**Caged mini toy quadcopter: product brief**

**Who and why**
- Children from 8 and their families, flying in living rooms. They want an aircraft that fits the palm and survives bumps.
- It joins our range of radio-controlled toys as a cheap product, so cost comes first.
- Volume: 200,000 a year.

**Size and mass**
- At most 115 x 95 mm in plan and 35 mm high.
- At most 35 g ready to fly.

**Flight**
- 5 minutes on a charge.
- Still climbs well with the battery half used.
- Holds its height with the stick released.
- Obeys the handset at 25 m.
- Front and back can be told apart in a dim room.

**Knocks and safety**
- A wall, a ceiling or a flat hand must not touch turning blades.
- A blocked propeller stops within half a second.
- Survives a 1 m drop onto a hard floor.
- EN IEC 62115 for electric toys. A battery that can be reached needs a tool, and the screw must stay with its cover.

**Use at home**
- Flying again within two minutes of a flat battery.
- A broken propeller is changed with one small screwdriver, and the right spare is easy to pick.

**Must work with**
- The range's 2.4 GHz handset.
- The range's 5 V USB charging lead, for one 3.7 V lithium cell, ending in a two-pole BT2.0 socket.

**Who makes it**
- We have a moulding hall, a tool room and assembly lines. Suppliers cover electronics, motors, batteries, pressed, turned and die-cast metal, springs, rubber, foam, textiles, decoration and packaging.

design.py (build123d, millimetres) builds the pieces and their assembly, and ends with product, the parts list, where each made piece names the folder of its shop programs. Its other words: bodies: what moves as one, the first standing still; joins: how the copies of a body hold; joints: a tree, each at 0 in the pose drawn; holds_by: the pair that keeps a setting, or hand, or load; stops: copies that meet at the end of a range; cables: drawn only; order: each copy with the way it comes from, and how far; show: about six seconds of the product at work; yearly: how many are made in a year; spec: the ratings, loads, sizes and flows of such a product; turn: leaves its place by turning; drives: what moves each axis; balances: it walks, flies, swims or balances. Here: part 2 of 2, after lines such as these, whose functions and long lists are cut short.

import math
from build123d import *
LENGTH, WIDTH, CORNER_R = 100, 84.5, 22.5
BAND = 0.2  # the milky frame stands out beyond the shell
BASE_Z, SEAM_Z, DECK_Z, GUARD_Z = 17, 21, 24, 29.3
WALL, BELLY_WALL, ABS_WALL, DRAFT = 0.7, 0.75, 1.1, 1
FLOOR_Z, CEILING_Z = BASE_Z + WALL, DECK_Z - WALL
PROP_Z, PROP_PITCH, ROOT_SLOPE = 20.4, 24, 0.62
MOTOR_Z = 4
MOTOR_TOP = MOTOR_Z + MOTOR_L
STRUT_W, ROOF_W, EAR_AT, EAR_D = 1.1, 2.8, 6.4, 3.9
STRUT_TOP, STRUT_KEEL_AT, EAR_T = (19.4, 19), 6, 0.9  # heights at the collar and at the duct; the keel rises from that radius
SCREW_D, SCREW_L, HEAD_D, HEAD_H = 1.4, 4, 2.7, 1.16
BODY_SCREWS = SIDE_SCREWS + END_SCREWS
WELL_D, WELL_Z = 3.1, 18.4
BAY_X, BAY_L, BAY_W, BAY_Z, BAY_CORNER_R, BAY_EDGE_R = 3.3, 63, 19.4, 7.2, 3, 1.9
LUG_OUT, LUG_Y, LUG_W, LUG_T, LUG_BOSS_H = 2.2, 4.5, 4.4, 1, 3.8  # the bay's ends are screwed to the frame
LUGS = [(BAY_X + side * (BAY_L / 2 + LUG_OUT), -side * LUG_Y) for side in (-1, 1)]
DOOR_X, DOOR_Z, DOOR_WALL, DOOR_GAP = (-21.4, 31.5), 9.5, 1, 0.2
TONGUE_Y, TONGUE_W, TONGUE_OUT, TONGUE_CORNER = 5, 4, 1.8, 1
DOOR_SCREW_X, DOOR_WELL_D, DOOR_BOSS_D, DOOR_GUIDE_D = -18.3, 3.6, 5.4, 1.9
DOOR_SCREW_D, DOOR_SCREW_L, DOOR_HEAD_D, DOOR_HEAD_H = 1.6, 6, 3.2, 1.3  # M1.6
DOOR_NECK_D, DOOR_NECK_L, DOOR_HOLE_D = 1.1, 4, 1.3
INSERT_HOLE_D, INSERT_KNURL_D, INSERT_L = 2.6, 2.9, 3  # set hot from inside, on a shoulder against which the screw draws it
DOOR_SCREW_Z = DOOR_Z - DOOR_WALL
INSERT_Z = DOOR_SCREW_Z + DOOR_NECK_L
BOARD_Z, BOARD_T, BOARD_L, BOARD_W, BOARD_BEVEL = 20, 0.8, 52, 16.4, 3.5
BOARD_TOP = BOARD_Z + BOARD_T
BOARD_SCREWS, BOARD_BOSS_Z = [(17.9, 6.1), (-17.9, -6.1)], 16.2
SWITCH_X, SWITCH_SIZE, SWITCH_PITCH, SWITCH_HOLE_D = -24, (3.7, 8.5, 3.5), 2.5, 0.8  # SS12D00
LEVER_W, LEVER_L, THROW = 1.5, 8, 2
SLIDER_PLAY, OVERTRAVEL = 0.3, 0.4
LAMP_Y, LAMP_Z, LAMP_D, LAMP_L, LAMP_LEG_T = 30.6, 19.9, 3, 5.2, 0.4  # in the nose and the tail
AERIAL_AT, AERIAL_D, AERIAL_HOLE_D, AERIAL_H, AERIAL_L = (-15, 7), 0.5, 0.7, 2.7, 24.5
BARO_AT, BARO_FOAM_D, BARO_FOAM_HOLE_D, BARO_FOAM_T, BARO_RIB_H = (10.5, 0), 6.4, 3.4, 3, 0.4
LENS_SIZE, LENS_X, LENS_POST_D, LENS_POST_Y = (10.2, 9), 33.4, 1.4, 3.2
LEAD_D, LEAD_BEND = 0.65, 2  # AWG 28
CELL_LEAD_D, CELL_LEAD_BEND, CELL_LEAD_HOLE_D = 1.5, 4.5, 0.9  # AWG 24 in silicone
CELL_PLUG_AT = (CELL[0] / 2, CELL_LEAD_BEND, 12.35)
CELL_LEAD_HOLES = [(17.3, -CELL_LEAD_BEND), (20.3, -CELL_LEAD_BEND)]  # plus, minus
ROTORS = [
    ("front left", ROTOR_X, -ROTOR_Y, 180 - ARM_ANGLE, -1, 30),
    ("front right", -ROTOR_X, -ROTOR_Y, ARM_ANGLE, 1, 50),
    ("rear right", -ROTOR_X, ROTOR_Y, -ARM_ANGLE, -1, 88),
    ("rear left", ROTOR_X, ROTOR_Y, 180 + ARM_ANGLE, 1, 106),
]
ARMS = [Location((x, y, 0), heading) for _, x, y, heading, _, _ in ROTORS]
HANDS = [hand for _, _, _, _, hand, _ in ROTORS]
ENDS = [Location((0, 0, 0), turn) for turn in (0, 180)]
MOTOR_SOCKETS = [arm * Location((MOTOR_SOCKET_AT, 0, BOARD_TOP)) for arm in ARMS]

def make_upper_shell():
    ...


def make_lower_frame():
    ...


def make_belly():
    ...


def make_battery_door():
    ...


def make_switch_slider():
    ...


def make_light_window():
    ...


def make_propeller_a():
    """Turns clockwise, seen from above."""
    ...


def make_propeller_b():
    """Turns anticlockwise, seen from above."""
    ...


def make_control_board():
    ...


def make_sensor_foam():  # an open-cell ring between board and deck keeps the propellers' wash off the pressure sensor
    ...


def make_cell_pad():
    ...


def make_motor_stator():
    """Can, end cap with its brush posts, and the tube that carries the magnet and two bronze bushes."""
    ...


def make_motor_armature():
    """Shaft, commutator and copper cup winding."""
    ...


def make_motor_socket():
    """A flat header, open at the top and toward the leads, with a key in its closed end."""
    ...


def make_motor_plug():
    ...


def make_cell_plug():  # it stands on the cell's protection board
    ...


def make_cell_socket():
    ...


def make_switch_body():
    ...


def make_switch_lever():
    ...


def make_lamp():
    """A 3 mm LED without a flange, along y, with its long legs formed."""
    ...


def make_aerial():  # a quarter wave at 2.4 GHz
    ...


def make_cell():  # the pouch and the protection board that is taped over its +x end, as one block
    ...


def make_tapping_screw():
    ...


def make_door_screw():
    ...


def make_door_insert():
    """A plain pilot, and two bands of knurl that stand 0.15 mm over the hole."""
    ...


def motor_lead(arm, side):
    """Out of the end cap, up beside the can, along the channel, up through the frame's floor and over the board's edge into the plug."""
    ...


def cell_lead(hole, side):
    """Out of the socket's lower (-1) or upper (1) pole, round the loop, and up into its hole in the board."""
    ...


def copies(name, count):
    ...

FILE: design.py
if __name__ == "__main__":
    stator, armature, tapping, lamp, lens = make_motor_stator(), make_motor_armature(), make_tapping_screw(), make_lamp(), make_light_window()
    propeller_a, propeller_b, motor_socket, motor_plug = make_propeller_a(), make_propeller_b(), make_motor_socket(), make_motor_plug()
    assembly = Compound(children=[
        Location() * make_lower_frame(),  # Lower frame-1
        Location() * make_upper_shell(),  # Upper shell-1
        Location() * make_belly(),  # Belly-1
        Location() * make_battery_door(),  # Battery door-1
        *[end * Location((LENS_X, 0, CEILING_Z)) * lens for end in ENDS],  # Light window
        *[arm * Location((0, 0, MOTOR_Z)) * stator for arm in ARMS],  # Motor stator
        *[arm * Location((0, 0, MOTOR_Z)) * armature for arm in ARMS],  # Motor armature
        *[Location((x, y, PROP_Z), angle) * propeller_a for _, x, y, _, hand, angle in ROTORS if hand < 0],  # Propeller A
        *[Location((x, y, PROP_Z), angle) * propeller_b for _, x, y, _, hand, angle in ROTORS if hand > 0],  # Propeller B
        Location((0, 0, BOARD_Z)) * make_control_board(),  # Control board-1
        *[place * motor_socket for place in MOTOR_SOCKETS],  # Motor socket
        *[place * motor_plug for place in MOTOR_SOCKETS],  # Motor plug
        Location(CELL_PLUG_AT) * make_cell_socket(),  # Cell socket-1
        Location(CELL_PLUG_AT) * make_cell_plug(),  # Cell plug-1
        Location((SWITCH_X, 0, BOARD_Z)) * make_switch_body(),  # Switch body-1
        Location((SWITCH_X, THROW / 2, BOARD_Z)) * make_switch_lever(),  # Switch lever-1
        Location((SWITCH_X, THROW / 2, BAY_Z + BELLY_WALL + SLIDER_PLAY)) * make_switch_slider(),  # Switch slider-1
        Location((0, -LAMP_Y, LAMP_Z), 180) * lamp,  # Front lamp-1
        Location((0, LAMP_Y, LAMP_Z)) * lamp,  # Rear lamp-1
        Location((*AERIAL_AT, BOARD_Z)) * make_aerial(),  # Aerial-1
        Location((*BARO_AT, BOARD_TOP)) * make_sensor_foam(),  # Sensor foam-1
        Location((0, 0, BASE_Z)) * make_cell(),  # Cell-1
        Location((0, 0, BAY_Z + DOOR_WALL)) * make_cell_pad(),  # Cell pad-1
        *[arm * Location((-EAR_AT, 0, BASE_Z + EAR_T)) * tapping for arm in ARMS],  # Motor screw
        *[Location((x, y, WELL_Z), (180, 0, 0)) * tapping for x, y in BODY_SCREWS],  # Body screw
        *[Location((x, y, BOARD_TOP)) * tapping for x, y in BOARD_SCREWS],  # Board screw
        *[Location((x, y, BASE_Z - LUG_T), (180, 0, 0)) * tapping for x, y in LUGS],  # Belly screw
        Location((DOOR_SCREW_X, 0, INSERT_Z + INSERT_L)) * make_door_insert(),  # Door insert-1
        Location((DOOR_SCREW_X, 0, DOOR_SCREW_Z), (180, 0, 0)) * make_door_screw(),  # Door screw-1
    ])

BLACK, ABOVE, BELOW = "#29282c plastic", [0, 0, 1], [0, 0, -1]
MOTOR = "coreless DC motor 615, 6 x 15, 3.7 V, 1.2 ohm, 59000 rpm without load"
SWITCH = "slide switch SS12D00 G8, 50 V 0.5 A, with detent"
PROPELLERS = ["Propeller A-1", "Propeller B-1", "Propeller A-2", "Propeller B-2"]
STATORS, ARMATURES, LAMPS = copies("Motor stator", 4), copies("Motor armature", 4), ["Front lamp-1", "Rear lamp-1"]
SOCKETS, PLUGS = copies("Motor socket", 4), copies("Motor plug", 4)
LEAD_COLOURS = {-1: ("red plastic", "blue plastic"), 1: ("white plastic", "black plastic")}


def spin(*turns):
    """How far each rotor has gone, in turns of its own sense."""
    return {f"{name} rotor": hand * 360 * n for (name, *_), hand, n in zip(ROTORS, HANDS, turns)}


product = {
    "name": "Caged mini quadcopter",
    "yearly": 200000,
    "pieces": {
        "Upper shell": {"folder": "upper_shell", "material": "PP", "finish": BLACK},
        "Lower frame": {"folder": "lower_frame", "material": "PP", "finish": "#c9cacd plastic"},
        "Belly": {"folder": "belly", "material": "PP", "finish": BLACK},
        "Battery door": {"folder": "battery_door", "material": "ABS", "finish": BLACK},
        "Switch slider": {"folder": "switch_slider", "material": "ABS", "finish": BLACK},
        "Light window": {"folder": "light_window", "material": "PP", "finish": "#4b4f57 plastic"},
        "Propeller A": {"folder": "propeller_a", "material": "PP", "finish": "#1e1d21 plastic"},
        "Propeller B": {"folder": "propeller_b", "material": "PP", "finish": "#1e1d21 plastic"},
        "Control board": {"folder": "control_board", "material": "FR4", "finish": "red plastic"},  # red solder mask
        "Sensor foam": {"folder": "sensor_foam", "material": "foam", "finish": "black foam"},  # open-cell polyurethane
        "Cell pad": {"folder": "cell_pad", "material": "foam", "finish": "black foam"},  # soft polyurethane
        "Motor stator": {"bought": MOTOR, "material": "steel", "finish": "nickel", "grams": 1.45},
        "Motor armature": {"bought": MOTOR, "material": "copper", "finish": "copper", "grams": 0.35},
        "Motor socket": {"bought": "header Molex Pico-EZmate 78171-0002, 2 poles, 3 A", "material": "PA6", "finish": "#ece6d4 plastic", "grams": 0.03},
        "Motor plug": {"bought": "plug Molex Pico-EZmate 78172-0002, 2 poles, 3 A", "material": "PA6", "finish": "black plastic", "grams": 0.02},
        "Cell socket": {"bought": "socket BT2.0 on two leads AWG 24, 2 poles, 9 A", "material": "PA6", "finish": "#ece6d4 plastic", "grams": 0.35},
        "Cell plug": {"bought": "plug BT2.0, 2 poles, 9 A", "material": "PA6", "finish": "white plastic", "grams": 0.15},
        "Switch body": {"bought": SWITCH, "material": "steel", "finish": "nickel", "grams": 0.2},
        "Switch lever": {"bought": SWITCH, "material": "PA6", "finish": "black plastic", "grams": 0.05},
        "Front lamp": {"bought": "blue diffused LED, 3 mm without flange, 20 mA", "finish": "blue plastic", "grams": 0.09},
        "Rear lamp": {"bought": "red diffused LED, 3 mm without flange, 20 mA", "finish": "red plastic", "grams": 0.09},
        "Aerial": {"bought": "aerial wire 0.5 x 28, 2.4 GHz", "material": "copper", "finish": "white plastic", "grams": 0.03},
        # The cell's own protection board reads its thermistor and opens on a short circuit, so it has two poles only. It is charged on the set's USB lead
        "Cell": {"bought": "lithium-polymer cell 7.5 x 17 x 30, 3.7 V 200 mAh 25 C, with protection board and thermistor", "finish": "aluminium", "grams": 5.7},
        **{f"{place} screw": {"bought": f"TAPPING {SCREW_D}x{SCREW_L}", "finish": "nickel"} for place in ("Motor", "Body", "Board", "Belly")},
        "Door insert": {"bought": f"knurled heat-set insert M{DOOR_SCREW_D} x {INSERT_L}, {INSERT_KNURL_D} over the knurl", "material": "brass", "finish": "brass",
                        "threads": [{"male": False, "d": DOOR_SCREW_D, "pitch": 0.35, "from": [0, 0, 0], "to": [0, 0, -INSERT_L]}]},
        "Door screw": {"bought": f"captive pan head screw M{DOOR_SCREW_D} x {DOOR_SCREW_L}, cross recess", "material": "steel", "finish": "nickel",
                       "threads": [{"male": True, "d": DOOR_SCREW_D, "pitch": 0.35, "from": [0, 0, -DOOR_NECK_L], "to": [0, 0, -DOOR_SCREW_L]}]},
    },
    "bodies": {
        "frame": ["Lower frame-1"],
        **{f"{rotor[0]} rotor": [armature, propeller] for rotor, armature, propeller in zip(ROTORS, ARMATURES, PROPELLERS)},
        "switch": ["Switch lever-1", "Switch slider-1"],
    },
    "joins": [
        *[[stator, seat, "press"] for stator in STATORS for seat in ("Lower frame-1", "Belly-1")],
        ["Door insert-1", "Belly-1", "press"],  # set hot, so that the melt fills its knurl
        *[[propeller, armature, "press"] for propeller, armature in zip(PROPELLERS, ARMATURES)],
        *[[window, "Upper shell-1", "press"] for window in copies("Light window", 2)],
        *[[part, "Control board-1", "solder"] for part in (*SOCKETS, *LAMPS, "Switch body-1", "Aerial-1")],
        *[[male, female, "press"] for male, female in zip(PLUGS + ["Cell plug-1"], SOCKETS + ["Cell socket-1"])],  # held by their contacts' springs and friction locks
        ["Cell plug-1", "Cell-1", "solder"],  # by the cell's maker, to its protection board
        ["Switch slider-1", "Switch lever-1", "press"],
        ["Sensor foam-1", "Control board-1", "glue"],  # self-adhesive
        ["Cell pad-1", "Battery door-1", "glue"],  # self-adhesive
    ],
    "joints": [
        *[{"name": f"{name} rotor", "type": "hinge", "on": "frame", "moves": f"{name} rotor", "at": [x, y, MOTOR_TOP], "axis": ABOVE} for name, x, y, *_ in ROTORS],
        {"name": "switch", "type": "slide", "on": "frame", "moves": "switch", "at": [SWITCH_X, THROW / 2, BOARD_Z - 2], "axis": [0, -1, 0], "range": [0, THROW], "holds_by": ["Switch lever-1", "Switch body-1"]},
    ],
    "stops": [{"joint": "switch", "at": at, "between": ["Switch lever-1", "Switch body-1"]} for at in (0, THROW)],
    # Direct drives, 0.58 mN m an ampere. Estimates for each: a hover takes 0.37 mN m at 25,700 rpm and 0.74 A. At full throttle, with 0.15 ohm in the cell and
    # its leads, the four pull 55 g on a full cell (32,500 rpm, 1.15 A each) and 47 g on a half-empty one. Less 3 % for the finger rings, that is 1.6 and 1.4 times the weight.
    # The peak is what the controller's limit of 1.25 A gives. The speed is the motor's own, without its propeller
    "drives": [{"joint": f"{rotor[0]} rotor", "by": [stator, armature], "rated": 0.0004, "peak": 0.00066, "speed": 59000 * 6, "brake": False} for rotor, stator, armature in zip(ROTORS, STATORS, ARMATURES)],
    "balances": True,
    # Rails
    #   VBAT  3.7 V from the cell (5 A at 25 C), by its plug and the socket's red and black leads to J1; 2.2 A in a hover, 5 A at the motors' limit.
    #   VSW   3.7 V behind the main MOSFET Q5, which the slide switch turns on; off, it cuts the motors and all else.
    #   +3V0  3.0 V, 300 mA, from the regulator U5, for the controller U1, radio U2, inertial sensor U3 and pressure sensor U4.
    # Loads
    #   Motors front left, front right, rear right, rear left: on VSW, by two leads to the 3 A sockets J2 to J5, chopped by Q1 to Q4.
    #     A blocked one would take 2.9 A from a full cell. U1 reads each one's shunt (R16 to R19) in every pulse, starts it on a ramp,
    #     holds its mean current to 1.25 A, and stops all four when one has stayed at that limit for 0.2 s.
    #   Lamps: on VSW; three outputs of U1 switch the blue one in the nose, the red one in the tail, and the two white chips under the light windows.
    #   The sensors sit on the board's I2C bus, the radio on its SPI bus. There are no brakes or encoders.
    "cables": [
        *[{"d": LEAD_D, "finish": colour, "through": motor_lead(arm, side * hand)} for arm, hand in zip(ARMS, HANDS) for side, colour in zip((-1, 1), LEAD_COLOURS[hand])],
        *[{"d": CELL_LEAD_D, "finish": colour, "through": cell_lead(hole, side)} for hole, side, colour in zip(CELL_LEAD_HOLES, (-1, 1), ("red rubber", "black rubber"))],
    ],
    "order": [
        {"put": ["Belly-1"]},
        {"put": ["Door insert-1"], "from": ABOVE, "travel": 8},
        # Each motor goes into its open pod with its leads in the groove; they are pressed between the keepers, and its plug stands up in the waist
        *[{"put": [stator, armature], "from": ABOVE, "travel": 16} for stator, armature in zip(STATORS, ARMATURES)],
        {"put": ["Lower frame-1"], "from": ABOVE, "travel": 16},
        {"put": copies("Motor screw", 4), "from": ABOVE, "travel": 12},
        {"put": copies("Belly screw", 2), "from": BELOW, "travel": 20},
        {"group": "board", "steps": [
            {"put": ["Control board-1"]},
            {"put": SOCKETS, "from": ABOVE, "travel": 8},
            {"put": ["Switch body-1", "Switch lever-1"], "from": BELOW, "travel": 12},
            {"put": LAMPS, "from": ABOVE, "travel": 8},
            {"put": ["Aerial-1"], "from": ABOVE, "travel": 8},
            {"put": ["Sensor foam-1"], "from": ABOVE, "travel": 8},
            {"put": ["Switch slider-1"], "from": BELOW, "travel": 10},
        ]},
        {"put": ["@board"], "from": ABOVE, "travel": 20},
        {"put": copies("Board screw", 2), "from": ABOVE, "travel": 10},
        {"put": PLUGS, "from": ABOVE, "travel": 6},  # they come crimped to the motors' leads
        {"put": PROPELLERS, "from": ABOVE, "travel": 10},
        {"group": "shell", "steps": [{"put": ["Upper shell-1"]}, {"put": copies("Light window", 2), "from": BELOW, "travel": 8}]},
        {"put": ["@shell"], "from": ABOVE, "travel": 12},
        {"put": copies("Body screw", len(BODY_SCREWS)), "from": BELOW, "travel": 24},
        # The socket has hung out of the bay since the board went in, and is plugged onto the cell outside it
        {"group": "cell", "steps": [{"put": ["Cell-1"]}, {"put": ["Cell plug-1"], "from": [1, 0, 0], "travel": 4}, {"put": ["Cell socket-1"], "from": [1, 0, 0], "travel": 8}]},
        {"put": ["@cell"], "from": BELOW, "travel": 20},
        {"group": "door", "steps": [{"put": ["Battery door-1"]}, {"put": ["Cell pad-1"], "from": ABOVE, "travel": 6}]},
        {"put": ["@door"], "turn": {"at": [DOOR_X[1], 0, BAY_Z + BELLY_WALL], "axis": [0, -1, 0], "angle": 10}, "path": [[-TONGUE_OUT - 0.4, 0, 0], [0, 0, -12]]},
        {"put": ["Door screw-1"], "from": BELOW, "travel": 12},
    ],
    "show": [
        {"move": {"switch": THROW}, "seconds": 0.4},
        {"light": True, "seconds": 0.4},
        {"move": spin(1, 1, 1, 1), "seconds": 1, "steady": True},
        {"move": spin(5, 5, 5, 5), "seconds": 1.6, "steady": True},
        {"move": spin(7, 7, 9, 9), "seconds": 1.3, "steady": True},
        {"move": spin(11, 9, 13, 11), "seconds": 1.3, "steady": True},
    ],
    "spec": {"size": [WIDTH + 2 * BAND, LENGTH + 2 * BAND, GUARD_Z], "grams": 33, "volts": 3.7, "watts": 8, "run_hours": 0.083},
}
